**Manual shut-off and flow-setting valve for 1/2 inch PFA chemical lines**

**Who needs it and why**
- Builders of wet benches and chemical cabinets need a hand-operated valve for ultrapure water, HF, HCl, sulphuric acid, ammonia and peroxide.
- Operators shut the line, or set a flow and leave it, a few times a day.

**Volume**
- 5,000 a year.

**Fits into**
- Fluoropolymer tube, 12.7 mm outside and 9.53 mm bore. Each end needs 30 mm of straight tube for the fusion tool, and enough more to cut off and remake the joint once.
- A flat plate, fixed with M5 screws driven from the front. The hole pattern is open.
- At most 260 mm along the line, 100 mm across it and 115 mm off the plate, at any setting.

**Performance**
- 6 bar at room temperature, 4 bar at 60 °C and 2.5 bar at 90 °C; 4 bar against the normal flow at room temperature.
- Tight to the outside and when shut.
- At least 20 litres of water a minute at 1 bar of pressure drop.
- Two to five turns from shut to open, with at most 1.5 N m at the hand.
- A setting can be locked by hand, without tools.

**Cleanliness and safety**
- No metal or rubber touches the liquid.
- A level valve drains without leaving pools.
- Liquid that gets into the mechanism is led to an M5 threaded port for a drain line or sensor.
- Surroundings: 10 to 40 °C, acid fumes and splashes. No bare metal outside.

**Service**
- Wearing pieces can be changed with the valve's connections left in the line.

The designer's answer:

**What the liquid may touch**

The ban on wetted metal and rubber comes first. With these acids at up to 90 °C it leads me to fluoropolymers, and it puts the screw thread and every O-ring behind a barrier. I size for 7 bar, to have something over the 6 bar asked.

A ball valve is compact, but it opens in a quarter turn and the brief wants at least two. It also keeps liquid in the ball's cavity. A weir valve has a dry mechanism, but its membrane must close along a weir and up both side walls. I prefer a poppet that lands on a round seat, because a lathe can finish both faces. The poppet, a thin flexing web and the clamped rim are one piece of PTFE, so nothing slides in the liquid.

**Seat, stroke and hand force**

The seat bore is 10 mm, just over the tube's 9.53 mm. A lift of a quarter of the bore, 2.5 mm, makes the ring gap equal to the bore's area. I take 3 mm, which gives π × 10 × 3 = 94 mm².

Shutting against 7 bar sets the load. If pressure acts out to the middle of the part of the web that the stem does not back, 15.15 mm radius, it pushes up with π × 15.15² × 0.7 = 505 N. I design for 540 N. The seat land is 1.8 mm wide, 67 mm² in all, so it sees 8 MPa against PFA's yield of about 14 at room temperature. At 90 °C the yield is far lower, so a wider land must be worked out before release.

An M12 × 1 thread gives the 3 mm in three turns. A 2 mm pitch would give one and a half, too few. The lead angle is 1.6°, so the thread holds itself. At a friction of 0.2 the thread takes 540 N × 5.7 mm × 0.26 = 0.8 N m, and the spindle's domed end adds about 0.1. At a friction of 0.3 the total is about 1.3 N m.

The spindle must not turn the poppet, since three turns would wring the web. So its head sits in a T-slot in a compressor that slides between flats. The head pushes on the slot's floor to shut and pulls on its lips to open, so no return spring is needed. A collar on the spindle meets the fixed sleeve at full opening.

**A web that bends**

The web spans 10.5 mm. A flat one moved 3 mm would have to grow to √(10.5² + 3²) = 10.92 mm, or 4%. I cut it at half stroke, so it moves 1.5 mm each way, and as a shallow arch about 11.4 mm long, which has length to spare. It tapers from 0.65 mm at the poppet to 0.45 mm. Unsupported, 7 bar would pull it to 0.7 × 7.9 / 0.45 = 12 MPa, too much for PTFE to hold for long, so the compressor's foot and the retainer's roof are curved to back it.

**A rim that creeps**

PTFE and PFA both creep, so a flat clamped rim loses its load. The rim therefore has a tongue that hooks round the body's lip. It is wedged with 0.15 mm of radial interference between the lip's flank and the retainer's skirt. Pressure pushes it tighter. An O-ring on the dry side presses the tongue home.

The four M4 screws have the same problem if they squeeze plastic. They go into steel sleeve nuts that pass through the body. Boss and flange are squeezed by 0.15 mm, then the washers land on the nuts and the screws tighten steel on steel. Pressure on the 39 mm lip lifts the bonnet with 836 N, or 209 N a screw.

**Fitting under 115 mm**

The neck with its sleeve ends 83.5 mm above the plate. A 28 mm knob stacked on top, with a 7.5 mm lock ring on the spindle between them, would reach 119 mm. So the knob is hollow and comes down over the neck, and the ring runs on the neck's outside, on M36 × 1.5. Turned up, the ring jams under the knob. A washer between them, keyed to the neck, stops either from dragging the other round.

The tubes take two sides of the 59.4 mm square body, so the mounting ledges go on the other two, with four 5.5 mm holes on 44 × 73 mm. A separate base would add a joint. I make body and base one piece.

**Making 5,000 a year**

- **Body, PFA.** Milled from solid it would start as 72 × 88 × 41 mm, 0.56 kg of PFA, mostly chips. I mould it, with a slide for each port. That asks for draft, walls of about 2 to 4 mm and a block cored from above and below. Ribs under the floor carry the seat's load. Seat, lip and flank are then turned, so the lay runs round.
- **Tubes, PFA.** Cut from extruded tube, faced, and butt-fused to short collars of equal bore. Each is 78 mm long.
- **Diaphragm, modified PTFE.** It cannot be moulded like a melt, so it is turned from sintered rod.
- **Bonnet, lock ring and knob, PVDF.** Moulded; it stands the fumes. The retainer is moulded too, then finish-turned where it seals and guides.
- **Compressor and sleeve, PVDF; spindle, PEEK.** Turned, with milled flats. The spindle differs from the two pieces it rubs on.
- **Lock washer, PP sheet.** Cut on a steel-rule die.
- **Label, PP, and eight caps, LDPE.** Moulded; they cover the steel.
- **Bought.** Three FKM O-rings, M4 screws, washers and sleeve nuts with knurled shanks.

**Putting it together**

Fuse the tubes and press the nuts in from below. Put the stem O-ring on the compressor and screw in the diaphragm. Add the rim O-ring, the retainer and its O-ring, then hook in the spindle from the side. Press the sleeve into the bonnet and screw the spindle up into it, which draws the stem in. Lower this head on the body, tighten the screws crosswise, and press in the caps. Ring, washer, knob, knob screw and label follow.

**Check against the brief**

- **Tube ends:** met; 78 mm allows two lengths of 30 mm.
- **Plate and M5 screws:** met; the holes' middles lie 6.8 mm from the body's sides, and an M5 washer needs 5 mm.
- **Size:** met; 228 mm long, 88 mm across, 104.4 mm high fully open.
- **Pressure at room temperature:** to be tested. The pot wall sees 0.7 × 17.5 / 4.1 = 3 MPa. The 2 mm lip would see 6 MPa if it stood alone. At 4 bar reversed, the 540 N still exceeds the lift, at most π × 15.15² × 0.4 = 288 N.
- **Hot pressure and tightness:** missed for a valve left shut and hot, as no spring follows its creep; the rest is to be tested, with a hot soak. The tongue seal is reckoned, not proven.
- **Flow:** to be tested. At 20 l/min, 1 bar is nine velocity heads in the tube; I expect about five, or 27 l/min.
- **Turns:** met; three, slot play included, and at most 1.5 more to load the seat.
- **Torque:** about 0.9 to 1.3 N m; friction to be tested.
- **Locking by hand:** met at any setting; the ring's 4.5 mm of travel covers the knob's 3 mm and the 1.5 mm left to load the seat.
- **Wetted pieces:** met; only PFA and PTFE.
- **Draining:** met in the body, not shown at the fused joints. The ring chamber's floor falls 10° to the outlet, and the floor of the well under the seat falls 5° to the inlet. Each ends just over 0.5 mm above its bore, to stay above it whatever the moulding tolerance. With its floor 1 mm lower, the well would lie 0.4 mm below the inlet bore and keep a small puddle. A fusion bead standing up in the bore could dam it, so a bead-free joint must be worked out and proven.
- **Leak port:** missed. No O-ring seals the joint under the ring channel, so liquid from a split web may pass the port by, and a weep past the rim falls through the deck and out under the skirt. The deck's holes must be closed and the skirt sealed to the bonnet. The tube collars part the hollow above the deck in two, so an M5 port low in each half must replace the bonnet's, with a way down from the ring channel, to catch both leaks. Two things have to be worked out: a seal for rims that are 2 mm wide, and 1.1 mm at the corners, and bosses for the ports, as the skirt is only 2.4 mm thick there.
- **No bare metal:** met with caps and label in place.
- **Surroundings:** PVDF, PP and LDPE outside suit acid fumes at 10 to 40 °C; long exposure is to be tested. Splashes can creep in between body and bonnet until that joint has its seal; how well the caps keep them out is to be tested too.
- **Service:** missed for the seat, to be tested for the rest. With knob, ring and caps off, four screws free the whole head, but the plate hides the nuts' sockets, so their press fit alone must keep them from turning. PFA creeps and would let go of a smooth shank, so the nuts' shanks are knurled lengthwise and bite into their bosses. A screw's 1.5 N m is 500 N at the shank's 3 mm radius, and shears the 20 mm of boss round it with about 1.3 MPa. The seat is part of the body and cannot be changed. Will the buyer accept a new valve when it wears?
- **Volume:** the processes suit it.

The weakest spot is the web. Fully open at 7 bar I estimate 7 to 9% strain at its outer root, past PTFE's elastic range, so a gentler root or a shorter stroke must be worked out, and its life then needs a cycle test. A stroke of 2.5 mm would still give the bore's area, in two and a half turns. The stem has no spring, so a valve left shut and hot may need retightening. That could let acid through to someone working downstream, so disc springs between spindle and compressor must be worked out, preloaded above the 433 N that 6 bar exerts on the web, to hold a set flow, and with a stop for the knob at 540 N; 10 mm of height is left for them. At 1.5 N m and a friction of 0.2 the seat reaches about 13 MPa, close to yield; with less friction it would dent. PFA's shrinkage must also be proven on first shots. The model below lacks the disc springs and their stop, the new leak ports and their seal, the wider seat land and the eased web; all must be in before its release.

design.py (build123d, millimetres) builds the pieces and their assembly, and ends with product, the parts list, where each made piece names the folder of its shop programs. Its other words: bodies: what moves as one, the first standing still; joins: how the copies of a body hold; joints: a tree, each at 0 in the pose drawn; after: joints that move first; holds_by: the pair that keeps a setting, or hand, or load; flexible: thin and springy; stops: copies that meet at the end of a range; couples: gears, screws, belts and cables; followers: pushed along until they touch; order: each copy with the way it comes from, and how far; show: about six seconds of the product at work; stands: false if it is held, hung or bolted down; mounted: what a wall, door or bench holds; bends: pressed aside as the other moves; yearly: how many are made in a year; spec: the ratings, loads, sizes and flows of such a product; turn: leaves its place by turning; tolerances: datums, sizes and fits that matter, by piece.

FILE: design.py
from math import radians, sqrt, tan

from build123d import *


DRAFT, GRIP_DRAFT = 0.75, 1
SLOPE, GRIP_SLOPE = tan(radians(DRAFT)), tan(radians(GRIP_DRAFT))
WALL, RIB, CORE_PIN = 3, 2, 2.2
UP = (Align.CENTER, Align.CENTER, Align.MIN)
DOWN = (Align.CENTER, Align.CENTER, Align.MAX)

# Tubes: weld ends 12.7
TUBE_D, TUBE_BORE, TUBE_L, PORT_Z = 12.7, 9.53, 78, 24.5

# Body: one seamless moulding with its mounting base, cored from above and below to a deck
SIDE, BODY_H, SKIRT = 59.4, 41, 2
TOP_SIDE = SIDE - 2 * BODY_H * SLOPE
COLLAR_D, COLLAR_X = 14, 36
FOOT_L, FOOT_H, FOOT_CLIP = 88, 6.5, 3.5
MOUNT_D, MOUNT_BOSS, MOUNT_X, MOUNT_Y = 5.5, 9.5, 44, 73  # four M5
POCKET_H, CROSS_RIB_Z = 4.5, 18
GUSSET_X, GUSSET_TOP = 11, 23.5
DECK_T = 2.5
DECK_Z, TRAP_Z, TRAP_D = PORT_Z - DECK_T, 15, 15
CHAMBER_R, POT_R, FLOOR_Z, FLOOR_T, FLOOR_FALL = 17.5, 21.7, 23.4, 3.5, 10  # the floor drains to the outlet
FLOOR_RIBS, FLOOR_RIB_T, FLOOR_RIB_Z, HOOP_R, HOOP_Z, GATE_WELL = 8, 2.6, 6, 20.6, 11, 11
DRAIN_D, DRAIN_AT, NOTCH_W, NOTCH_H = 3, (24.3, 10), 8, 2
SEAT_BORE, SEAT_LAND, SEAT_R, SEAT_Z, WELL_Z, WELL_FALL = 10, 1.8, 8.5, 33, 20.7, 5  # the well drains to the inlet
RIM_Z, LIP_R, LIP_H, RIM_R, REGISTER_H, PADS = 36, 19.5, 1.5, 22.25, 2, 6  # the pot's lip, the ledge round it and its register
SCREW_PITCH, SCREW_D, SCREW_LEAD, SCREW_HOLE = 41, 4, 0.7, 4.5
SCREW_L, WASHER_T, SPRING_T = 12, 0.8, 0.9
BOSS_D, TIE_T, NUT_D, NUT_L, NUT_THREAD_L, NUT_HEAD_D, NUT_HEAD_T = 10, 3.4, 6, 25, 17.5, 12, 1.5
NUT_SHORT = 0.15  # boss and flange are drawn free; the screws squeeze them by this much before the washers land on the nuts

# Bonnet and screw caps
FLANGE_H, FLANGE_CLIP = 8, 2.5
NECK_D, NECK_H = 41.5, 23
RING_THREAD, RING_PITCH, BONNET_H = 36, 1.5, 38  # M36 x 1.5
KEYWAY_W, KEYWAY_R, KEYWAY_L = 5, 16, 8.5  # for the lock washer's tabs
SCREW_FLOOR, NUT_HOLE, CEILING_H, KEY_Y, KEY_H = 4.5, 6.6, 34.5, 6, 17.5
BARREL_D, BARREL_SEAT_H, CHANNEL_D, CHANNEL_H = 34, 10, 37.5, 5.3  # the retainer's seat, and a ring channel under it
LEAK_THREAD, LEAK_PITCH, LEAK_L, LEAK_D = 5, 0.8, 6, 2.5  # M5 port for a drain line or leak sensor
CAP_D, CAP_T, CAP_DOME = 13, 0.7, 0.4
PLUG_D, PLUG_L, PLUG_WALL, PLUG_GRIP = 12.2, 2.5, 0.8, 0.2

# Diaphragm, from the underside of its rim
STROKE, LIFT = 3, 1.5
POPPET_R, POPPET_L = 7, RIM_Z - SEAT_Z - LIFT
RIM_T, NIP = 1.4, 0.3  # the rim is drawn free; pot and bonnet spring by most of the nip, and so clamp it
TONGUE_LEAD, TONGUE_TIP = 0.3, 0.6  # the rim O-ring pushes the tongue home on the ledge
TONGUE_GRIP = 0.1  # the tongue is wedged between the lip's flank and the retainer's skirt, and seals there however the rim settles
HOOK_R, EDGE_R = LIP_R - TONGUE_GRIP, RIM_R + TONGUE_GRIP
WEB_T, WEB_TAPER, WEB_ROOT, ARCH_R = 0.55, 0.15, 0.8, 8.2
ARCH_X = (POPPET_R + CHAMBER_R) / 2
ARCH_H = ARCH_R - sqrt(ARCH_R ** 2 - (ARCH_X - POPPET_R) ** 2)
STUD_D, STUD_PITCH, STUD_L, SHANK_L, SHANK_HOLE = 6, 1, 11.5, 3, 6.3  # M6
FOOT_R, FOOT_GAP, ROOF_GAP, BACKING_R = 12.8, 0.8, 0.5, 13  # the compressor's foot and the retainer's roof back the web

# Retainer, from its clamping land; O-rings (bore, cord) and their grooves
RETAINER_R, RETAINER_SKIRT, RETAINER_H, HOLLOW_H, BARREL_H = 23.9, 4.2, 34.1, 10, 13.5
BREATHER_D, BREATHER_H = 1, 6
GUIDE_D, GUIDE_H, TOWER_D, TOWER_AF, TOWER_H = 18, 19.5, 24, 19, 24.5
RIM_RING, RIM_GLAND_H = (38, 2.5), 1.8
STEM_RING, STEM_RING_H, BARREL_RING, BARREL_RING_H, GLAND_W, GLAND_H = (15.5, 1.5), 14, (31.5, 1.5), 11.4, 2.15, 1.2

# Compressor, spindle and sleeve
RUN, PLAY, PRESS, NUT_PRESS = 0.1, 0.2, 0.1, 0.2  # clearance on cut and on moulded faces; interference of the sleeve, and of the nuts
COMPRESSOR_H, COMPRESSOR_AF, FLATS_H, STUD_HOLE_L, FOOT_T = 29.6, 11.5, 17, 13.5, 5.5
SLOT_Z, SLOT_PLAY = 24.6, 0.5  # T-slot
HEAD_D, HEAD_H, HEAD_DOME, WAIST_D, WAIST_H = 11, 2.5, 0.35, 8, 3
STOP_D, STOP_H, RELIEF_W = 15.5, 2.5, 2  # the collar that stops opening
DRIVE_D, DRIVE_PITCH, SHOULDER_H = 12, 1, 24.5  # M12 x 1, with fluorinated grease
DRIVE_START = HEAD_H + WAIST_H + STOP_H + RELIEF_W
TANG_D, TANG_AF, TANG_L, TANG_HOLE_L = 10.5, 8.5, 8.5, 10
SLEEVE_D, SLEEVE_H, SLEEVE_FLANGE = 18, 12, 4

# Lock ring, lock washer, knob and label
GRIP_RIBS, GRIP_R, GRIP_PROUD = 60, 0.9, 0.45
RING_D, RING_H = 55.5, 7.5
RING_TRAVEL = LIFT + 1.5  # run right down, the ring leaves the knob this much to load the seat, and then stops it
LOCK_WASHER_D, LOCK_WASHER_T, REBATE_H = 49.5, 2, 1.6  # lies in a rebate of the knob's skirt
KNOB_D, KNOB_H = 52.5, 28
HUB_D, HUB_FLOOR, HUB_WEBS = 17, 2, 6
LABEL_D, LABEL_T = 47.5, 1
FINGERS, FINGER_L, FINGER_GAP = 6, 4, 2

# Heights in the valve
WASHER_Z = BODY_H + SCREW_FLOOR
NUT_Z = WASHER_Z - NUT_SHORT - NUT_L
COMPRESSOR_Z = RIM_Z + RIM_T
RETAINER_Z = COMPRESSOR_Z - NIP
SPINDLE_Z = COMPRESSOR_Z + SLOT_Z
SLEEVE_Z = BODY_H + CEILING_H - SLEEVE_FLANGE
RING_Z = BODY_H + NECK_H + RING_TRAVEL
KNOB_Z = RING_Z + RING_H + LOCK_WASHER_T - REBATE_H
HUB_H = SPINDLE_Z + SHOULDER_H - KNOB_Z + 0.5
SOCKET_H = SPINDLE_Z + SHOULDER_H + TANG_L - KNOB_Z
KNOB_SEAT_Z = KNOB_Z + SOCKET_H + HUB_FLOOR


def corners(z):
    """The places of the four body screws at height z."""
    return [Pos(x * SCREW_PITCH / 2, y * SCREW_PITCH / 2, z) for x in (-1, 1) for y in (-1, 1)]


def drafted(radius, height, mode=Mode.ADD):
    """A round boss or core that narrows away from its plane: upward, or downward if the height is negative."""
    return Cone(radius, radius - abs(height) * SLOPE, abs(height), rotation=(0 if height > 0 else 180, 0, 90), align=UP, mode=mode)


def grip_ribs(diameter, height):
    """Fine round ribs that lean with a drafted rim."""
    with PolarLocations(diameter / 2 + GRIP_PROUD - GRIP_R, GRIP_RIBS), Locations((0, 0, -1)):
        Cone(GRIP_R, GRIP_R - height * SLOPE / 3, height + 1, rotation=(0, -GRIP_DRAFT, 180), align=UP)
    split(bisect_by=Plane.XY)


def make_mouth(plug_length):
    """The lead-in of a well, from z = 0 down; it lets a plug grip only near its tip."""
    with BuildPart() as mouth:
        Cone(PLUG_D / 2, (PLUG_D + PLUG_GRIP + RUN) / 2, plug_length - 1, align=DOWN)
    return mouth.part


def make_chamber():
    """The wetted room round the seat, and the well inside it."""
    with BuildPart() as chamber:
        with Locations((0, 0, RIM_Z)):
            drafted(CHAMBER_R, TRAP_Z - RIM_Z)
        split(bisect_by=Plane.XY.offset(FLOOR_Z).rotated((0, FLOOR_FALL, 0)))
        fillet(chamber.faces().sort_by(Axis.Z)[0].edges(), 1)
        with BuildSketch(Plane.XZ):  # seat
            land = SEAT_BORE / 2 + SEAT_LAND
            Polygon((0, WELL_Z), (SEAT_R + 0.2, WELL_Z), (SEAT_R, SEAT_Z - SEAT_R + land), (land, SEAT_Z), (0, SEAT_Z), align=None)
        revolve(axis=Axis.Z, mode=Mode.SUBTRACT)
        with BuildSketch(Plane.YZ), Locations((0, PORT_Z)):  # roof of the inlet
            Circle(COLLAR_D / 2)
            Rectangle(COLLAR_D, COLLAR_D / 2, align=(Align.CENTER, Align.MAX))
        extrude(amount=-POT_R, mode=Mode.SUBTRACT)
        with BuildPart():  # well, its floor lowest at the inlet
            with Locations((0, 0, SEAT_Z)):
                drafted(SEAT_BORE / 2, WELL_Z - SEAT_Z)
            split(bisect_by=Plane((-SEAT_BORE / 2, 0, WELL_Z)).rotated((0, -WELL_FALL, 0)))
    return chamber.part


def make_bore(side):
    """The inlet (-1) runs to the well, the outlet (1) to the chamber."""
    with BuildPart() as bore:
        with Locations(Plane.YZ.offset(side * COLLAR_X)):
            drafted(TUBE_BORE / 2, COLLAR_X if side < 0 else CHAMBER_R - 3 - COLLAR_X)
    return bore.part


def make_body(cut=True):
    with BuildPart() as body:
        with BuildSketch():
            Rectangle(SIDE, SIDE)
        extrude(amount=BODY_H, taper=DRAFT)
        with BuildSketch() as foot:
            Rectangle(SIDE, FOOT_L)
            chamfer(foot.vertices(), FOOT_CLIP)
        extrude(amount=FOOT_H, taper=DRAFT)
        for x in (-GUSSET_X, GUSSET_X):
            with BuildSketch(Plane((x, 0, FOOT_H))):
                Rectangle(RIB, FOOT_L - 1)
            with BuildSketch(Plane((x, 0, GUSSET_TOP))):
                Rectangle(RIB - 0.4, TOP_SIDE)
            loft(ruled=True)
        with BuildSketch():  # hollows under the deck and the ledges
            RectangleRounded(SIDE - 2 * SKIRT, SIDE - 2 * SKIRT, 1)
        extrude(amount=DECK_Z, taper=DRAFT, mode=Mode.SUBTRACT)
        with BuildSketch():  # the ledges are also cored round the mounting holes
            Rectangle(SIDE - 2 * SKIRT, FOOT_L - 2 * RIB)
            Rectangle(SIDE, SIDE, mode=Mode.SUBTRACT)
            Rectangle(WALL, FOOT_L, mode=Mode.SUBTRACT)
            with GridLocations(MOUNT_X + MOUNT_BOSS, MOUNT_Y + MOUNT_BOSS, 2, 2):
                RectangleRounded(2 * MOUNT_BOSS, 2 * MOUNT_BOSS, MOUNT_BOSS / 2, mode=Mode.SUBTRACT)
            with GridLocations(SIDE - 2 * FOOT_CLIP, FOOT_L - 2 * FOOT_CLIP - RIB, 2, 2):
                Circle(CORE_PIN / 2)
        extrude(amount=POCKET_H, taper=DRAFT, mode=Mode.SUBTRACT)
        with BuildSketch(Plane.XY.offset(BODY_H)):  # hollow above the deck
            RectangleRounded(TOP_SIDE - 2 * SKIRT, TOP_SIDE - 2 * SKIRT, 1)
        extrude(amount=PORT_Z - BODY_H, taper=DRAFT, mode=Mode.SUBTRACT)
        fillet(body.edges(Select.LAST).group_by(Axis.Z)[0], 0.5)
        with BuildPart():  # pot, with a bottom that follows the floor
            with Locations((0, 0, PORT_Z)):
                drafted(POT_R, RIM_Z - PORT_Z)
                drafted(HOOP_R - 0.5, -PORT_Z / 2)
            split(bisect_by=Plane.XY.offset(FLOOR_Z - FLOOR_T).rotated((0, FLOOR_FALL, 0)))
        with Locations((0, 0, PORT_Z)):  # ports
            Cylinder(COLLAR_D / 2, TOP_SIDE, rotation=(0, 90, 0))
        for side in (-1, 1):
            with Locations(Plane.YZ.offset(side * TOP_SIDE / 2)), Locations((0, PORT_Z)):
                drafted(COLLAR_D / 2, side * (COLLAR_X - TOP_SIDE / 2))
        rounds = [e for e in body.edges() if e.is_closed and abs(e.center().X) > TOP_SIDE / 2]
        fillet(rounds, 0.5)
        with Locations(*corners(PORT_Z)):  # screw bosses, tied to the pot
            drafted(BOSS_D / 2, BODY_H - PORT_Z)
        with BuildSketch(Plane.XY.offset(PORT_Z)), PolarLocations(POT_R + RIB, 4, 45):
            Rectangle(2 * WALL, TIE_T)
        extrude(amount=RIM_Z - LIP_H - REGISTER_H - 0.5 - PORT_Z, taper=DRAFT)
        with BuildSketch(Plane.XY.offset(PORT_Z)), PolarLocations(POT_R, PADS, 180 / PADS):  # pads that centre the retainer
            Rectangle(RIB, WALL)
        extrude(amount=RIM_Z - LIP_H - RUN - PORT_Z, taper=DRAFT)
        with Locations(*corners(DECK_Z)):  # nut wells
            drafted(TRAP_D / 2, TRAP_Z - DECK_Z)
        with BuildSketch(Plane.XY.offset(DECK_Z)), PolarLocations(HOOP_R + 0.7, 4, 45):
            Rectangle(RIB, TIE_T)
        extrude(amount=TRAP_Z + 0.5 - DECK_Z, taper=DRAFT)
        with BuildPart():  # two rings and ribs carry the seat's load to the nuts and the skirt
            with BuildSketch(Plane.XY.offset(DECK_Z)), PolarLocations(0, FLOOR_RIBS // 2, angular_range=180):
                Rectangle(TOP_SIDE - SKIRT, FLOOR_RIB_T)
            extrude(amount=FLOOR_RIB_Z - DECK_Z, taper=DRAFT)
            with BuildSketch(Plane.XZ):
                Polygon((SEAT_R + WALL, FLOOR_RIB_Z), (SIDE / 2, FLOOR_RIB_Z), (SIDE / 2, CROSS_RIB_Z + 1), (HOOP_R + 1, TRAP_Z + 0.5), align=None)
            revolve(axis=Axis.Z, mode=Mode.SUBTRACT)
            with BuildSketch(Plane.XZ):
                Polygon((HOOP_R - WALL, DECK_Z), (HOOP_R - WALL + 0.2, HOOP_Z), (HOOP_R - 0.2, HOOP_Z), (HOOP_R, DECK_Z), align=None)
            revolve(axis=Axis.Z)
            with Locations((0, 0, DECK_Z)):
                drafted(SEAT_R + 0.2, FLOOR_RIB_Z - DECK_Z)
        with Locations((0, 0, FLOOR_RIB_Z)):
            drafted(GATE_WELL / 2, WELL_Z - WALL - FLOOR_RIB_Z, Mode.SUBTRACT)
        add(make_chamber(), mode=Mode.SUBTRACT)
        with Locations((0, 0, PORT_Z)):
            add([make_bore(-1), make_bore(1)], mode=Mode.SUBTRACT)
        with Locations(*[place * Rot(180, 0, 0) for place in corners(TRAP_Z)]):
            Hole(PLUG_D / 2, NUT_Z - TRAP_Z)
            add(make_mouth(PLUG_L), mode=Mode.SUBTRACT)
        with Locations((0, 0, FOOT_H)), GridLocations(MOUNT_X, MOUNT_Y, 2, 2):
            Hole(MOUNT_D / 2, FOOT_H)
        x, y = DRAIN_AT  # a weep past the rim falls through the deck, and runs out under the skirt
        with PolarLocations(0, 4), Locations((x, -y, DECK_Z), (x, y, DECK_Z)):
            drafted(DRAIN_D / 2, DECK_T, Mode.SUBTRACT)
        with Locations((SIDE / 2, 0)):
            Box(2 * WALL, NOTCH_W, NOTCH_H, align=UP, mode=Mode.SUBTRACT)
        if cut:
            with Locations(*corners(BODY_H)):
                Hole((NUT_D - NUT_PRESS) / 2)
            with BuildSketch(Plane.XZ):  # ledge for the diaphragm's tongue, and register for the retainer
                ledge, out = RIM_Z - LIP_H, RIM_R + 1
                Polygon((LIP_R, RIM_Z), (LIP_R, ledge), (RIM_R, ledge), (RIM_R, ledge - REGISTER_H), (out, ledge - REGISTER_H), (out, RIM_Z), align=None)
            revolve(axis=Axis.Z, mode=Mode.SUBTRACT)
    return body.part


def make_tube():
    with BuildPart() as tube:
        with BuildSketch():
            Circle(TUBE_D / 2)
            Circle(TUBE_BORE / 2, mode=Mode.SUBTRACT)
        extrude(amount=TUBE_L)
    return tube.part


def make_bonnet(tapped=True):
    with BuildPart() as bonnet:
        with BuildSketch() as flange:
            Rectangle(TOP_SIDE, TOP_SIDE)
            chamfer(flange.vertices(), FLANGE_CLIP)
        extrude(amount=FLANGE_H, taper=DRAFT)
        with Locations((0, 0, FLANGE_H)):
            drafted(NECK_D / 2, NECK_H - FLANGE_H)
        fillet(bonnet.edges().filter_by(GeomType.CIRCLE).sort_by(Axis.Z)[0], 1.5)
        Cylinder(RING_THREAD / 2, BONNET_H, align=UP)
        chamfer(bonnet.edges().sort_by(Axis.Z)[-1], 1)
        with Locations((0, 0, BONNET_H)):
            drafted(SLEEVE_D / 2 + WALL, CEILING_H - SLEEVE_FLANGE + SLEEVE_H - BONNET_H)
        with BuildSketch() as pockets:  # the flange is cored from below
            Rectangle(TOP_SIDE - 2 * SKIRT, TOP_SIDE - 2 * SKIRT)
            Circle(CHANNEL_D / 2 + WALL + 0.5, mode=Mode.SUBTRACT)
            with GridLocations(SCREW_PITCH, SCREW_PITCH, 2, 2):
                Rectangle(PLUG_D + WALL, PLUG_D + WALL, mode=Mode.SUBTRACT)
            Rectangle(FLANGE_H, TOP_SIDE, align=(Align.CENTER, Align.MIN), mode=Mode.SUBTRACT)
            fillet(pockets.vertices(), 1.5)
            with GridLocations(TOP_SIDE - 2 * WALL + 0.4, TOP_SIDE - 2 * WALL + 0.4, 2, 2):
                Circle(CORE_PIN / 2)
        extrude(amount=FLANGE_H - WALL, taper=GRIP_DRAFT, mode=Mode.SUBTRACT)
        with BuildPart(mode=Mode.SUBTRACT):  # ring channel, the retainer's seat and the hollow neck
            with BuildSketch(Plane.XZ):
                low, high, seat = BARREL_D / 2, RING_THREAD / 2 - WALL - 0.5, SLEEVE_D / 2
                Polygon((0, 0), (CHANNEL_D / 2 + 0.1, 0), (CHANNEL_D / 2, CHANNEL_H), (low + 0.6, CHANNEL_H), (low, CHANNEL_H + 1.3), (low, BARREL_SEAT_H),
                        (low - 0.3, BARREL_SEAT_H), (low - 0.45, NECK_H - 4), (high, NECK_H - 1.5), (high - 0.2, CEILING_H), (seat + 0.4, CEILING_H),
                        (seat, CEILING_H + 0.7), (0, CEILING_H + 0.7), align=None)
            revolve(axis=Axis.Z)
            with BuildSketch(Plane.XY.offset(CEILING_H)):  # four ribs key the flats of sleeve and retainer
                with GridLocations(TOWER_AF + PLAY + low, 2 * KEY_Y, 2, 2):
                    Rectangle(low, RIB)
            extrude(amount=-KEY_H, taper=DRAFT, mode=Mode.SUBTRACT)
            with Locations((0, 0, CEILING_H - KEY_H)):  # their lead-in
                Cone(TOWER_D / 2 + 1, TOWER_AF / 2, RIB, align=UP)
        Hole(SLEEVE_D / 2)
        with Locations((0, 0, BONNET_H)), PolarLocations(KEYWAY_R + WALL / 2, 2):
            Box(WALL, KEYWAY_W, KEYWAY_L, align=DOWN, mode=Mode.SUBTRACT)
        with Locations(*corners(FLANGE_H)):
            CounterBoreHole(NUT_HOLE / 2, PLUG_D / 2, FLANGE_H - SCREW_FLOOR)
            add(make_mouth(PLUG_L), mode=Mode.SUBTRACT)
        with Locations(Plane((0, TOP_SIDE / 2, FLANGE_H / 2), z_dir=(0, 1, 0))):  # leak port
            drafted(LEAK_D / 2, (BARREL_D - TOP_SIDE) / 2, Mode.SUBTRACT)
            if tapped:
                Hole(LEAK_THREAD / 2, LEAK_L)
    return bonnet.part


def make_diaphragm():
    with BuildPart() as diaphragm:
        with BuildSketch(Plane.XZ) as section:
            with Locations((ARCH_X, RIM_T + ARCH_H - ARCH_R)):  # the web is a shallow arch, thickest at the poppet, where the pull is greatest
                Circle(ARCH_R)
                with Locations((WEB_TAPER, 0)):
                    Circle(ARCH_R - WEB_T, mode=Mode.SUBTRACT)
            with Locations((POPPET_R, 0)):
                Rectangle(CHAMBER_R - POPPET_R, STUD_L, align=Align.MIN, mode=Mode.INTERSECT)
            stud, top, tip = STUD_D / 2, RIM_T + STUD_L, HOOK_R + TONGUE_LEAD
            Polygon((0, -POPPET_L), (POPPET_R, -POPPET_L), (POPPET_R, RIM_T), (stud, RIM_T), (stud, top - 0.7), (stud - 0.7, top), (0, top), align=None)
            Polygon((CHAMBER_R, 0), (HOOK_R, 0), (HOOK_R, TONGUE_LEAD - LIP_H), (tip, -LIP_H), (tip + TONGUE_TIP, -LIP_H), (EDGE_R, TONGUE_LEAD - LIP_H),
                    (EDGE_R, RIM_T), (CHAMBER_R, RIM_T), align=None)  # the rim's tongue hooks round the pot's lip
            roots = [v for v in section.vertices() if v.Y > 0.1 and stud + 1 < v.X < LIP_R]
            fillet(roots, WEB_ROOT)
        revolve(axis=Axis.Z)
    return diaphragm.part


def make_retainer(drilled=True):
    with BuildPart() as retainer:
        with BuildSketch(Plane.XZ) as section:
            guide, tower, barrel, register = GUIDE_D / 2, TOWER_D / 2, (BARREL_D - RUN) / 2, RIM_R + RUN / 2
            flange, gland, gland_top = BODY_H - RETAINER_Z, RIM_RING[0] / 2, NIP + RIM_GLAND_H
            land, roof = (CHAMBER_R + 0.3, 0), (FOOT_R + 0.4, NIP + ARCH_H + ROOF_GAP)
            with BuildLine():
                Polyline(land, (gland, 0), (gland, gland_top), (register, gland_top), (register, 0.4 - RETAINER_SKIRT), (register + 0.4, -RETAINER_SKIRT),
                         (RETAINER_R - 0.1, -RETAINER_SKIRT), (RETAINER_R, 0), (RETAINER_R - 0.1, flange), (barrel, flange), (barrel, BARREL_H),
                         (tower + 0.3, BARREL_H), (tower, RETAINER_H), (0, RETAINER_H), (0, GUIDE_H), (guide, GUIDE_H), (guide, HOLLOW_H + 1.2),
                         (guide + 0.5, HOLLOW_H), (FOOT_R + 0.3, HOLLOW_H), roof)
                RadiusArc(roof, land, BACKING_R)
            make_face()
            fillet(section.vertices().sort_by_distance(roof)[0], WEB_ROOT)
            with Locations((BARREL_D / 2, BARREL_RING_H)):
                Rectangle(2 * GLAND_H, GLAND_W, mode=Mode.SUBTRACT)
        revolve(axis=Axis.Z)
        with BuildSketch(Plane.XY.offset(RETAINER_H)):  # the spindle slides in between two legs, which keep the sleeve from dropping
            Rectangle(2 * TOWER_D, GUIDE_D)
        extrude(amount=TOWER_H - RETAINER_H, taper=DRAFT, mode=Mode.SUBTRACT)
        with BuildSketch(Plane.XY.offset(TOWER_H)):  # flats inside guide the compressor
            Circle(GUIDE_D / 2 - 0.4)
            Rectangle(COMPRESSOR_AF + PLAY, GUIDE_D, mode=Mode.INTERSECT)
        extrude(amount=GUIDE_H - TOWER_H, taper=-DRAFT, mode=Mode.SUBTRACT)
        with BuildSketch(Plane.XY.offset(TOWER_H)), GridLocations(TOWER_AF + WALL, 0, 2, 1):  # flats outside sit between the bonnet's ribs
            Rectangle(WALL, TOWER_D)
        extrude(amount=GUIDE_H + 1 - TOWER_H, taper=DRAFT, mode=Mode.SUBTRACT)
        if drilled:  # the room behind the web breathes into the ring channel, below the O-rings that guard the drive
            with Locations(Plane.YZ), Locations((0, BREATHER_H)):
                Hole(BREATHER_D / 2)
    return retainer.part


def make_compressor():
    with BuildPart() as compressor:
        with BuildSketch(Plane.XZ) as section:
            r, root, edge = (GUIDE_D - RUN) / 2, (POPPET_R, 0), (FOOT_R, ARCH_H + FOOT_GAP)
            with BuildLine():
                Polyline(edge, (FOOT_R, FOOT_T), (r, FOOT_T), (r, FLATS_H - 0.5), (r - 0.5, FLATS_H), (r - 0.5, COMPRESSOR_H - 0.5),
                         (r - 1, COMPRESSOR_H), (0, COMPRESSOR_H), (0, 0), root)
                RadiusArc(root, edge, BACKING_R)
            make_face()
            fillet([section.vertices().sort_by_distance(corner)[0] for corner in (root, edge)], WEB_ROOT)
            with Locations((GUIDE_D / 2, STEM_RING_H)):
                Rectangle(2 * GLAND_H, GLAND_W, mode=Mode.SUBTRACT)
        revolve(axis=Axis.Z)
        Hole(STUD_D / 2, STUD_HOLE_L)
        Hole(SHANK_HOLE / 2, SHANK_L + 0.5)
        with Locations((0, 0, FLATS_H)), GridLocations(COMPRESSOR_AF + WALL, 0, 2, 1):
            Box(WALL, GUIDE_D, COMPRESSOR_H, align=UP, mode=Mode.SUBTRACT)
        with Locations((0, 0, SLOT_Z)):
            Box(GUIDE_D, HEAD_D + SLOT_PLAY, HEAD_H + PLAY, align=UP, mode=Mode.SUBTRACT)
            Box(GUIDE_D, WAIST_D + SLOT_PLAY, COMPRESSOR_H, align=UP, mode=Mode.SUBTRACT)
    return compressor.part


def make_spindle():
    with BuildPart() as spindle:
        with BuildSketch(Plane.XZ):
            head, waist, stop, drive, tang = HEAD_D / 2, WAIST_D / 2, STOP_D / 2, DRIVE_D / 2, TANG_D / 2
            collar, top = HEAD_H + WAIST_H, SHOULDER_H + TANG_L
            with BuildLine():  # the domed head pushes on the axis, with little friction
                TangentArc((0, 0), (head, HEAD_DOME), tangent=(1, 0))
                Polyline((head, HEAD_DOME), (head, HEAD_H), (waist, HEAD_H), (waist, collar), (stop, collar), (stop, collar + STOP_H),
                         (tang, collar + STOP_H), (tang, DRIVE_START), (drive, DRIVE_START), (drive, SHOULDER_H - drive + tang), (tang, SHOULDER_H),
                         (tang, top - 0.5), (tang - 0.5, top), (0, top), (0, 0))
            make_face()
        revolve(axis=Axis.Z)
        with Locations((0, 0, top)):
            Hole(SCREW_D / 2, TANG_HOLE_L)
            with PolarLocations((TANG_AF + WALL) / 2, 4):
                Box(WALL, TANG_D, TANG_L, align=DOWN, mode=Mode.SUBTRACT)
    return spindle.part


def make_sleeve():
    with BuildPart() as sleeve:
        with BuildSketch():
            Circle(TOWER_D / 2)
            Rectangle(TOWER_AF, TOWER_D, mode=Mode.INTERSECT)
        extrude(amount=SLEEVE_FLANGE)
        Cylinder((SLEEVE_D + PRESS) / 2, SLEEVE_H, align=UP)
        chamfer(sleeve.edges().sort_by(Axis.Z)[-1], 0.5)
        Hole(DRIVE_D / 2)
    return sleeve.part


def make_lock_ring():
    with BuildPart() as ring:
        Cone(RING_D / 2, RING_D / 2 - RING_H * GRIP_SLOPE, RING_H, align=UP)
        fillet(ring.edges().sort_by(Axis.Z)[-1], 0.5)
        grip_ribs(RING_D, RING_H - 0.6)
        with BuildSketch(Plane.XZ):  # cored from below
            inner, outer = RING_THREAD / 2 + WALL, RING_D / 2 - WALL
            Polygon((inner - 0.2, 0), (outer + 0.2, 0), (outer, RING_H - WALL), (inner, RING_H - WALL), align=None)
        revolve(axis=Axis.Z, mode=Mode.SUBTRACT)
        fillet(ring.edges(Select.LAST).group_by(Axis.Z)[-1], 1)
        Hole(RING_THREAD / 2)
    return ring.part


def make_lock_washer():
    """Its two tabs slide in the neck's keyways, so that ring and knob cannot turn each other."""
    with BuildPart() as washer:
        with BuildSketch():
            Circle(LOCK_WASHER_D / 2)
            Circle(RING_THREAD / 2 + PLAY, mode=Mode.SUBTRACT)
            with PolarLocations(KEYWAY_R + PLAY + WALL / 2, 2):
                Rectangle(WALL, KEYWAY_W - 2 * PLAY)
        extrude(amount=LOCK_WASHER_T)
    return washer.part


def make_knob():
    with BuildPart() as knob:
        Cone(KNOB_D / 2, KNOB_D / 2 - KNOB_H * GRIP_SLOPE, KNOB_H, align=UP)
        fillet(knob.edges().sort_by(Axis.Z)[-1], 0.8)
        with BuildSketch():
            Circle(KNOB_D / 2 - WALL)
        extrude(amount=KNOB_H - WALL, taper=GRIP_DRAFT, mode=Mode.SUBTRACT)
        fillet(knob.edges(Select.LAST).sort_by(Axis.Z)[-1], 0.8)
        drafted(LOCK_WASHER_D / 2 + 2 * PLAY, REBATE_H, Mode.SUBTRACT)
        with Locations((0, 0, KNOB_H - WALL)):
            drafted(HUB_D / 2, HUB_H + WALL - KNOB_H)
        for turn in range(0, 180, 360 // HUB_WEBS):
            with BuildSketch(Plane.XY.offset(KNOB_H - WALL)):
                Rectangle(KNOB_D - WALL, 0.6 * WALL, rotation=turn)
            extrude(amount=-3 * WALL, taper=DRAFT)
        with BuildSketch(Plane.XY.offset(SOCKET_H)):  # socket for the spindle's square
            Circle((TANG_D + PLAY) / 2)
            Rectangle(TANG_AF + PLAY, TANG_AF + PLAY, mode=Mode.INTERSECT)
        extrude(amount=-TANG_L, taper=-DRAFT, mode=Mode.SUBTRACT)
        with Locations((0, 0, KNOB_H)):
            CounterBoreHole(SCREW_HOLE / 2, PLUG_D / 2, KNOB_H - SOCKET_H - HUB_FLOOR)
            Hole(LABEL_D / 2 + 0.5, LABEL_T)
        with Locations((0, 0, KNOB_H - LABEL_T)):
            add(make_mouth(FINGER_L), mode=Mode.SUBTRACT)
        grip_ribs(KNOB_D, KNOB_H - 0.9)
    return knob.part


def make_plug(length):
    """The thin hollow spigot of a cap or the label; a thumb presses it in over a screw or nut."""
    with BuildPart() as plug:
        with BuildSketch(Plane.XZ):
            r = (PLUG_D + PLUG_GRIP) / 2
            Polygon((r - PLUG_WALL - 0.1, 0), (r - PLUG_WALL, -length), (r - 0.25, -length), (r, 0.5 - length), (r, 0), align=None)
        revolve(axis=Axis.Z)
    return plug.part


def make_label():
    with BuildPart() as label:
        Cylinder(LABEL_D / 2, LABEL_T, align=UP)
        chamfer(label.edges().sort_by(Axis.Z)[0], LABEL_T / 2)  # lets a blade under the edge
        add(make_plug(FINGER_L))
        with BuildSketch(), PolarLocations(PLUG_D / 2, FINGERS):
            Rectangle(WALL, FINGER_GAP)
        extrude(amount=-FINGER_L, taper=-GRIP_DRAFT, mode=Mode.SUBTRACT)
    return label.part


def make_cap():
    with BuildPart() as cap:
        with BuildSketch(Plane.XZ):
            with BuildLine():
                Polyline((0, CAP_T + CAP_DOME), (0, 0), (CAP_D / 2, 0), (CAP_D / 2, CAP_T))
                TangentArc((0, CAP_T + CAP_DOME), (CAP_D / 2, CAP_T), tangent=(1, 0))
            make_face()
        revolve(axis=Axis.Z)
        add(make_plug(PLUG_L))
    return cap.part


def make_screw():
    """ISO 7380 M4 button head screw."""
    with BuildPart() as screw:
        Cylinder(3.8, 2.2, align=UP)
        fillet(screw.edges().sort_by(Axis.Z)[-1], 1.9)
        Cylinder(SCREW_D / 2, SCREW_L, align=DOWN)
        with BuildSketch(Plane.XY.offset(2.2)):
            RegularPolygon(1.25, 6, major_radius=False)
        extrude(amount=-1.3, mode=Mode.SUBTRACT)
    return screw.part


def make_washer():
    """ISO 7089 M4."""
    with BuildPart() as washer:
        Cylinder(4.5, WASHER_T, align=UP)
        Hole(2.15)
    return washer.part


def make_spring_washer():
    """DIN 127 B M4, pressed flat."""
    with BuildPart() as washer:
        Cylinder(3.8, SPRING_T, align=UP)
        Hole(2.3)
        Box(SCREW_D, 0.3, 4 * SPRING_T, rotation=(30, 0, 0), align=(Align.MIN, Align.CENTER, Align.CENTER), mode=Mode.SUBTRACT)
    return washer.part


def make_nut():
    """M4 sleeve nut, its length within 0.1, drawn plain over its knurl. The washer lands on it once the bonnet is down on the body, so the screw is tightened on steel."""
    with BuildPart() as nut:
        Cylinder(NUT_HEAD_D / 2, NUT_HEAD_T, align=DOWN)
        fillet(nut.edges().sort_by(Axis.Z)[0], 0.9)
        Cylinder(NUT_D / 2, NUT_L, align=UP)
        chamfer(nut.edges().sort_by(Axis.Z)[-1], 0.3)
        with Locations((0, 0, NUT_L)):
            Hole(SCREW_D / 2, NUT_THREAD_L)
        with BuildSketch(Plane.XY.offset(-NUT_HEAD_T)):
            RegularPolygon(1.5, 6, major_radius=False)
        extrude(amount=3, mode=Mode.SUBTRACT)
    return nut.part


def make_o_ring(bore, cord):
    """Drawn round, as it is before its groove squeezes it"""
    with BuildPart() as ring:
        Torus((bore + cord) / 2, cord / 2)
    return ring.part


if __name__ == "__main__":
    tube, cap, washer, nut, screw = make_tube(), make_cap(), make_washer(), make_nut(), make_screw()
    cap_places = corners(BODY_H + FLANGE_H) + [place * Rot(180, 0, 0) for place in corners(TRAP_Z)]  # four cover the nuts
    assembly = Compound(children=[
        Location((0, 0, 0)) * make_body(),  # Body-1
        Location((-COLLAR_X, 0, PORT_Z), (0, -90, 0)) * tube,  # Tube-1
        Location((COLLAR_X, 0, PORT_Z), (0, 90, 0)) * tube,  # Tube-2
        Location((0, 0, BODY_H)) * make_bonnet(),  # Bonnet-1
        Location((0, 0, RIM_Z)) * make_diaphragm(),  # Diaphragm-1
        Location((0, 0, RETAINER_Z)) * make_retainer(),  # Retainer-1
        Location((0, 0, COMPRESSOR_Z + RIM_GLAND_H / 2)) * make_o_ring(*RIM_RING),  # Rim O-ring-1
        Location((0, 0, RETAINER_Z + BARREL_RING_H)) * make_o_ring(*BARREL_RING),  # Retainer O-ring-1
        Location((0, 0, COMPRESSOR_Z)) * make_compressor(),  # Compressor-1
        Location((0, 0, COMPRESSOR_Z + STEM_RING_H)) * make_o_ring(*STEM_RING),  # Stem O-ring-1
        Location((0, 0, SPINDLE_Z)) * make_spindle(),  # Spindle-1
        Location((0, 0, SLEEVE_Z)) * make_sleeve(),  # Sleeve-1
        Location((0, 0, RING_Z)) * make_lock_ring(),  # Lock ring-1
        Location((0, 0, RING_Z + RING_H)) * make_lock_washer(),  # Lock washer-1
        Location((0, 0, KNOB_Z)) * make_knob(),  # Knob-1
        Location((0, 0, KNOB_SEAT_Z + WASHER_T)) * make_spring_washer(),  # Spring washer-1
        Location((0, 0, KNOB_SEAT_Z + WASHER_T + SPRING_T)) * screw,  # Knob screw-1
        Location((0, 0, KNOB_Z + KNOB_H - LABEL_T)) * make_label(),  # Label-1
        *[place * washer for place in corners(WASHER_Z) + [Pos(0, 0, KNOB_SEAT_Z)]],  # Washer
        *[place * screw for place in corners(WASHER_Z + WASHER_T)],  # Body screw
        *[place * nut for place in corners(NUT_Z)],  # Nut
        *[place * cap for place in cap_places],  # Cap
    ])


def copies(name, first=1, last=4):
    return [f"{name}-{n}" for n in range(first, last + 1)]


def thread(male, d, pitch, z0, z1):
    return {"male": male, "d": d, "pitch": pitch, "from": [0, 0, z0], "to": [0, 0, z1]}


SHUT, OPEN = -360 * LIFT / DRIVE_PITCH, 360 * (STROKE - LIFT) / DRIVE_PITCH
UNLOCKED, LOCKED_OPEN = -360 * RING_TRAVEL / RING_PITCH, 360 * (STROKE - LIFT) / RING_PITCH
END_X, LEAK_PORT = COLLAR_X + TUBE_L, [0, TOP_SIDE / 2, FLANGE_H / 2]
ABOVE, BELOW = [0, 0, 1], [0, 0, -1]
NATURAL = "translucent white plastic"

product = {
    "name": "Manual PFA diaphragm valve",
    "yearly": 5000,
    "pieces": {
        "Body": {"folder": "body", "material": "PFA", "finish": NATURAL},
        "Tube": {"folder": "tube", "material": "PFA", "finish": "clear"},
        "Bonnet": {"folder": "bonnet", "material": "PVDF", "finish": NATURAL,
                   "threads": [thread(True, RING_THREAD, RING_PITCH, BONNET_H, NECK_H),
                               {"male": False, "d": LEAK_THREAD, "pitch": LEAK_PITCH, "from": LEAK_PORT, "to": [0, TOP_SIDE / 2 - LEAK_L, FLANGE_H / 2]}]},
        "Diaphragm": {"folder": "diaphragm", "material": "PTFE", "finish": "white plastic", "flexible": True,  # modified PTFE
                      "threads": [thread(True, STUD_D, STUD_PITCH, RIM_T + STUD_L, RIM_T + SHANK_L)]},
        "Retainer": {"folder": "retainer", "material": "PVDF", "finish": "white plastic"},
        "Compressor": {"folder": "compressor", "material": "PVDF", "finish": "white plastic", "threads": [thread(False, STUD_D, STUD_PITCH, SHANK_L + 0.5, STUD_HOLE_L)]},
        "Spindle": {"folder": "spindle", "material": "PEEK", "finish": "#c9b99b plastic",  # unlike the sleeve and compressor that it rubs on
                    "threads": [thread(True, DRIVE_D, DRIVE_PITCH, SHOULDER_H, DRIVE_START),
                                thread(False, SCREW_D, SCREW_LEAD, SHOULDER_H + TANG_L, SHOULDER_H + TANG_L - TANG_HOLE_L)]},
        "Sleeve": {"folder": "sleeve", "material": "PVDF", "finish": "white plastic", "threads": [thread(False, DRIVE_D, DRIVE_PITCH, 0, SLEEVE_H)]},
        "Lock ring": {"folder": "lock_ring", "material": "PVDF", "finish": NATURAL, "threads": [thread(False, RING_THREAD, RING_PITCH, 0, RING_H)]},
        "Lock washer": {"folder": "lock_washer", "material": "PP", "finish": NATURAL},
        "Knob": {"folder": "knob", "material": "PVDF", "finish": "white plastic"},
        "Label": {"folder": "label", "material": "PP", "finish": "white plastic"},
        "Cap": {"folder": "cap", "material": "LDPE", "finish": "white plastic"},
        "Rim O-ring": {"bought": "ORING {}x{}".format(*RIM_RING), "material": "rubber FKM"},
        "Stem O-ring": {"bought": "ORING {}x{}".format(*STEM_RING), "material": "rubber FKM"},
        "Retainer O-ring": {"bought": "ORING {}x{}".format(*BARREL_RING), "material": "rubber FKM"},
        "Body screw": {"bought": f"ISO7380 M4x{SCREW_L}", "material": "stainless steel 304", "finish": "stainless steel"},  # tightened to 1.5 N m
        "Knob screw": {"bought": f"ISO7380 M4x{SCREW_L}", "material": "stainless steel 304", "finish": "stainless steel"},
        "Washer": {"bought": "ISO7089 M4", "material": "stainless steel 304", "finish": "stainless steel"},
        "Spring washer": {"bought": "spring lock washer M4, DIN 127 B, 4.1 x 7.6 x 0.9", "material": "stainless spring steel 301",
                          "finish": "stainless steel", "grams": 0.19},
        "Nut": {"bought": f"sleeve nut M4 x {NUT_L}, flat head {NUT_HEAD_D}, hexagon socket 3, shank knurled lengthwise, stainless", "material": "stainless steel 304",
                "finish": "stainless steel", "grams": 5, "threads": [thread(False, SCREW_D, SCREW_LEAD, NUT_L, NUT_L - NUT_THREAD_L)]},
    },
    "bodies": {
        "frame": ["Body-1"],
        "knob": ["Knob-1", "Spindle-1", "Washer-5", "Spring washer-1", "Knob screw-1", "Label-1"],
        "poppet": ["Compressor-1", "Stem O-ring-1", "Diaphragm-1"],  # only the diaphragm's middle moves; its rim is fast in the frame
        "ring": ["Lock ring-1"],
        "washer": ["Lock washer-1"],
    },
    "joins": [
        ["Tube-1", "Body-1", "weld"], ["Tube-2", "Body-1", "weld"],  # butt fusion
        ["Sleeve-1", "Bonnet-1", "press"],  # also keyed by its flats, and shut in between a shoulder and the retainer's legs
        *[[name, "Body-1", "press"] for name in copies("Nut") + copies("Cap", 5, 8)],
        *[[name, "Bonnet-1", "press"] for name in copies("Cap")],
        ["Label-1", "Knob-1", "press"],
    ],
    "joints": [
        {"name": "lock", "type": "screw", "on": "frame", "moves": "ring", "at": [0, 0, RING_Z], "axis": ABOVE, "pitch": RING_PITCH, "range": [UNLOCKED, LOCKED_OPEN],
         "after": {"turn": OPEN}},  # the ring can be jammed under the knob at any setting
        {"name": "turn", "type": "screw", "on": "frame", "moves": "knob", "at": [0, 0, SLEEVE_Z], "axis": ABOVE, "pitch": DRIVE_PITCH, "range": [SHUT, OPEN],
         "after": {"lock": UNLOCKED}, "holds_by": ["Lock washer-1", "Knob-1"]},
        {"name": "ride", "type": "slide", "on": "frame", "moves": "washer", "at": [0, 0, RING_Z + RING_H], "axis": ABOVE, "range": [-RING_TRAVEL, STROKE - LIFT],
         "after": {"turn": OPEN}},
        {"name": "lift", "type": "slide", "on": "frame", "moves": "poppet", "at": [0, 0, RIM_Z], "axis": ABOVE, "range": [-LIFT, STROKE - LIFT]},
    ],
    # The spindle's head turns in the compressor's T-slot; its 0.2 of end play is left out of the ranges
    "couples": [{"follows": "lift", "drive": "turn", "ratio": DRIVE_PITCH / 360, "between": ["Compressor-1", "Spindle-1"]}],
    "followers": [{"joint": "ride", "between": ["Lock washer-1", "Lock ring-1"], "toward": -1}],
    "bends": [["Diaphragm-1", name] for name in ("Body-1", "Retainer-1", "Rim O-ring-1")],
    "stops": [
        {"joint": "lift", "at": -LIFT, "between": ["Diaphragm-1", "Body-1"]},
        {"joint": "turn", "at": OPEN, "between": ["Spindle-1", "Sleeve-1"]},
        {"joint": "ride", "at": STROKE - LIFT, "between": ["Lock washer-1", "Knob-1"]},
        {"joint": "lock", "at": UNLOCKED, "between": ["Lock ring-1", "Bonnet-1"]},
    ],
    "order": [
        {"put": ["Body-1"]},
        {"put": ["Tube-1"], "from": [-1, 0, 0], "travel": 20},
        {"put": ["Tube-2"], "from": [1, 0, 0], "travel": 20},
        {"put": copies("Nut"), "from": BELOW, "travel": 50},
        {"group": "stem", "steps": [
            {"put": ["Compressor-1"]},
            {"put": ["Stem O-ring-1"], "from": ABOVE, "travel": 20},
            {"put": ["Diaphragm-1"], "from": BELOW, "travel": 20},  # screwed in finger-tight, held by its rim
            {"put": ["Rim O-ring-1"], "from": ABOVE, "travel": 35},
            {"put": ["Retainer-1"], "from": ABOVE, "travel": 40},
            {"put": ["Retainer O-ring-1"], "from": ABOVE, "travel": 30},
            {"put": ["Spindle-1"], "from": [1, 0, 0], "travel": 35}]},
        {"group": "head", "steps": [
            {"put": ["Bonnet-1"]},
            {"put": ["Sleeve-1"], "from": BELOW, "travel": 50},
            {"put": ["@stem"], "from": BELOW, "travel": 60}]},  # the spindle is screwed up into the sleeve by its square
        {"put": ["@head"], "from": ABOVE, "travel": 30},
        {"put": copies("Washer"), "from": ABOVE, "travel": 20},
        {"put": copies("Body screw"), "from": ABOVE, "travel": 25},
        {"put": copies("Cap"), "from": ABOVE, "travel": 15},
        {"put": copies("Cap", 5, 8), "from": BELOW, "travel": 30},
        {"put": ["Lock ring-1"], "from": ABOVE, "travel": 40},
        {"put": ["Lock washer-1"], "from": ABOVE, "travel": 30},
        {"put": ["Knob-1"], "from": ABOVE, "travel": 30},
        {"put": ["Washer-5"], "from": ABOVE, "travel": 15},
        {"put": ["Spring washer-1"], "from": ABOVE, "travel": 15},
        {"put": ["Knob screw-1"], "from": ABOVE, "travel": 25},
        {"put": ["Label-1"], "from": ABOVE, "travel": 10},
    ],
    "show": [
        {"move": {"lock": UNLOCKED}, "seconds": 1},
        {"move": {"turn": SHUT}, "seconds": 1.2},
        {"move": {"turn": OPEN}, "seconds": 2},
        {"move": {"turn": 0}, "seconds": 1.2},
        {"move": {"lock": 0}, "seconds": 1},
    ],
    "tolerances": {  # the sealing faces, and the heights that set the nip
        "Body": {"datums": [[SCREW_PITCH / 2 + SCREW_D, SCREW_PITCH / 2, BODY_H], [LIP_R, 0, RIM_Z - LIP_H / 2]],
                 "features": [{"at": [LIP_R - 1, 0, RIM_Z], "place": 0.05, "ra": 0.4}, {"at": [(SEAT_BORE + SEAT_LAND) / 2, 0, SEAT_Z], "place": 0.05, "ra": 0.4},
                              {"at": [LIP_R, 0, RIM_Z - LIP_H / 2], "size": "h8", "ra": 0.4},
                              *[{"at": list((place * Pos(SCREW_D, 0)).position), "place": 0.05} for place in corners(NUT_Z)]]},
        "Bonnet": {"datums": [[SCREW_PITCH / 2 + SCREW_D, SCREW_PITCH / 2, 0], [BARREL_D / 2, 0, BARREL_SEAT_H - 1]],
                   "features": [{"at": list((place * Pos(SCREW_D, 0)).position), "place": 0.07} for place in corners(SCREW_FLOOR)]},
        "Diaphragm": {"datums": [[LIP_R - 1, 0, 0], [EDGE_R, 0, 0]],
                      "features": [{"at": [LIP_R, 0, RIM_T], "place": 0.04}, {"at": [0, 0, -POPPET_L], "place": 0.05, "ra": 0.4},
                                   {"at": [HOOK_R, 0, -LIP_H / 2], "size": "H8", "ra": 0.4}, {"at": [EDGE_R, 0, 0], "size": "h8"}]},
        "Retainer": {"datums": [[LIP_R, 0, BODY_H - RETAINER_Z], [RIM_R + RUN / 2, 0, 0]],
                     "features": [{"at": [RIM_RING[0] / 2 - 0.3, 0, 0], "place": 0.04}, {"at": [RIM_R + RUN / 2, 0, 0], "size": "H8"}]},
    },
    "stands": False, "mounted": ["Body-1"],
    "spec": {
        "size": [2 * END_X, FOOT_L, KNOB_Z + KNOB_H],
        "bar": 7, "range_c": [5, 100],
        "celsius": [5, 60], "watts": 0,  # the air round the valve
        "wetted": ["Body-1", "Tube-1", "Tube-2", "Diaphragm-1"],
        "meets": ["ultrapure water", "HF", "HCl", "H2SO4", "NH4OH", "H2O2"],
        "mates": [["Tube-1", "weld end 12.7", [-END_X, 0, PORT_Z], [-1, 0, 0]], ["Tube-2", "weld end 12.7", [END_X, 0, PORT_Z], [1, 0, 0]],
                  ["Body-1", "flat foot with four bolt holes", [0, 0, 0], BELOW], ["Bonnet-1", "M5", [0, TOP_SIDE / 2, BODY_H + FLANGE_H / 2], [0, 1, 0]]],
        "flows": [{"of": "water", "bar": 7, "in": [2 - END_X, 0, PORT_Z], "out": [END_X - 2, 0, PORT_Z],
                   "open": {"lock": UNLOCKED, "turn": OPEN}, "shut": {"lock": UNLOCKED, "turn": SHUT}, "bore": 8}],  # at the seat the way is a ring gap of 94 mm2
        "work": [{"drive": "turn", "by": "hand", "out": "lift", "travel": STROKE, "newtons": 540}],
        "loads": [{"in": "Body-1", "bar": 7}, {"joint": "turn", "newton_metres": 1}],
    },
}
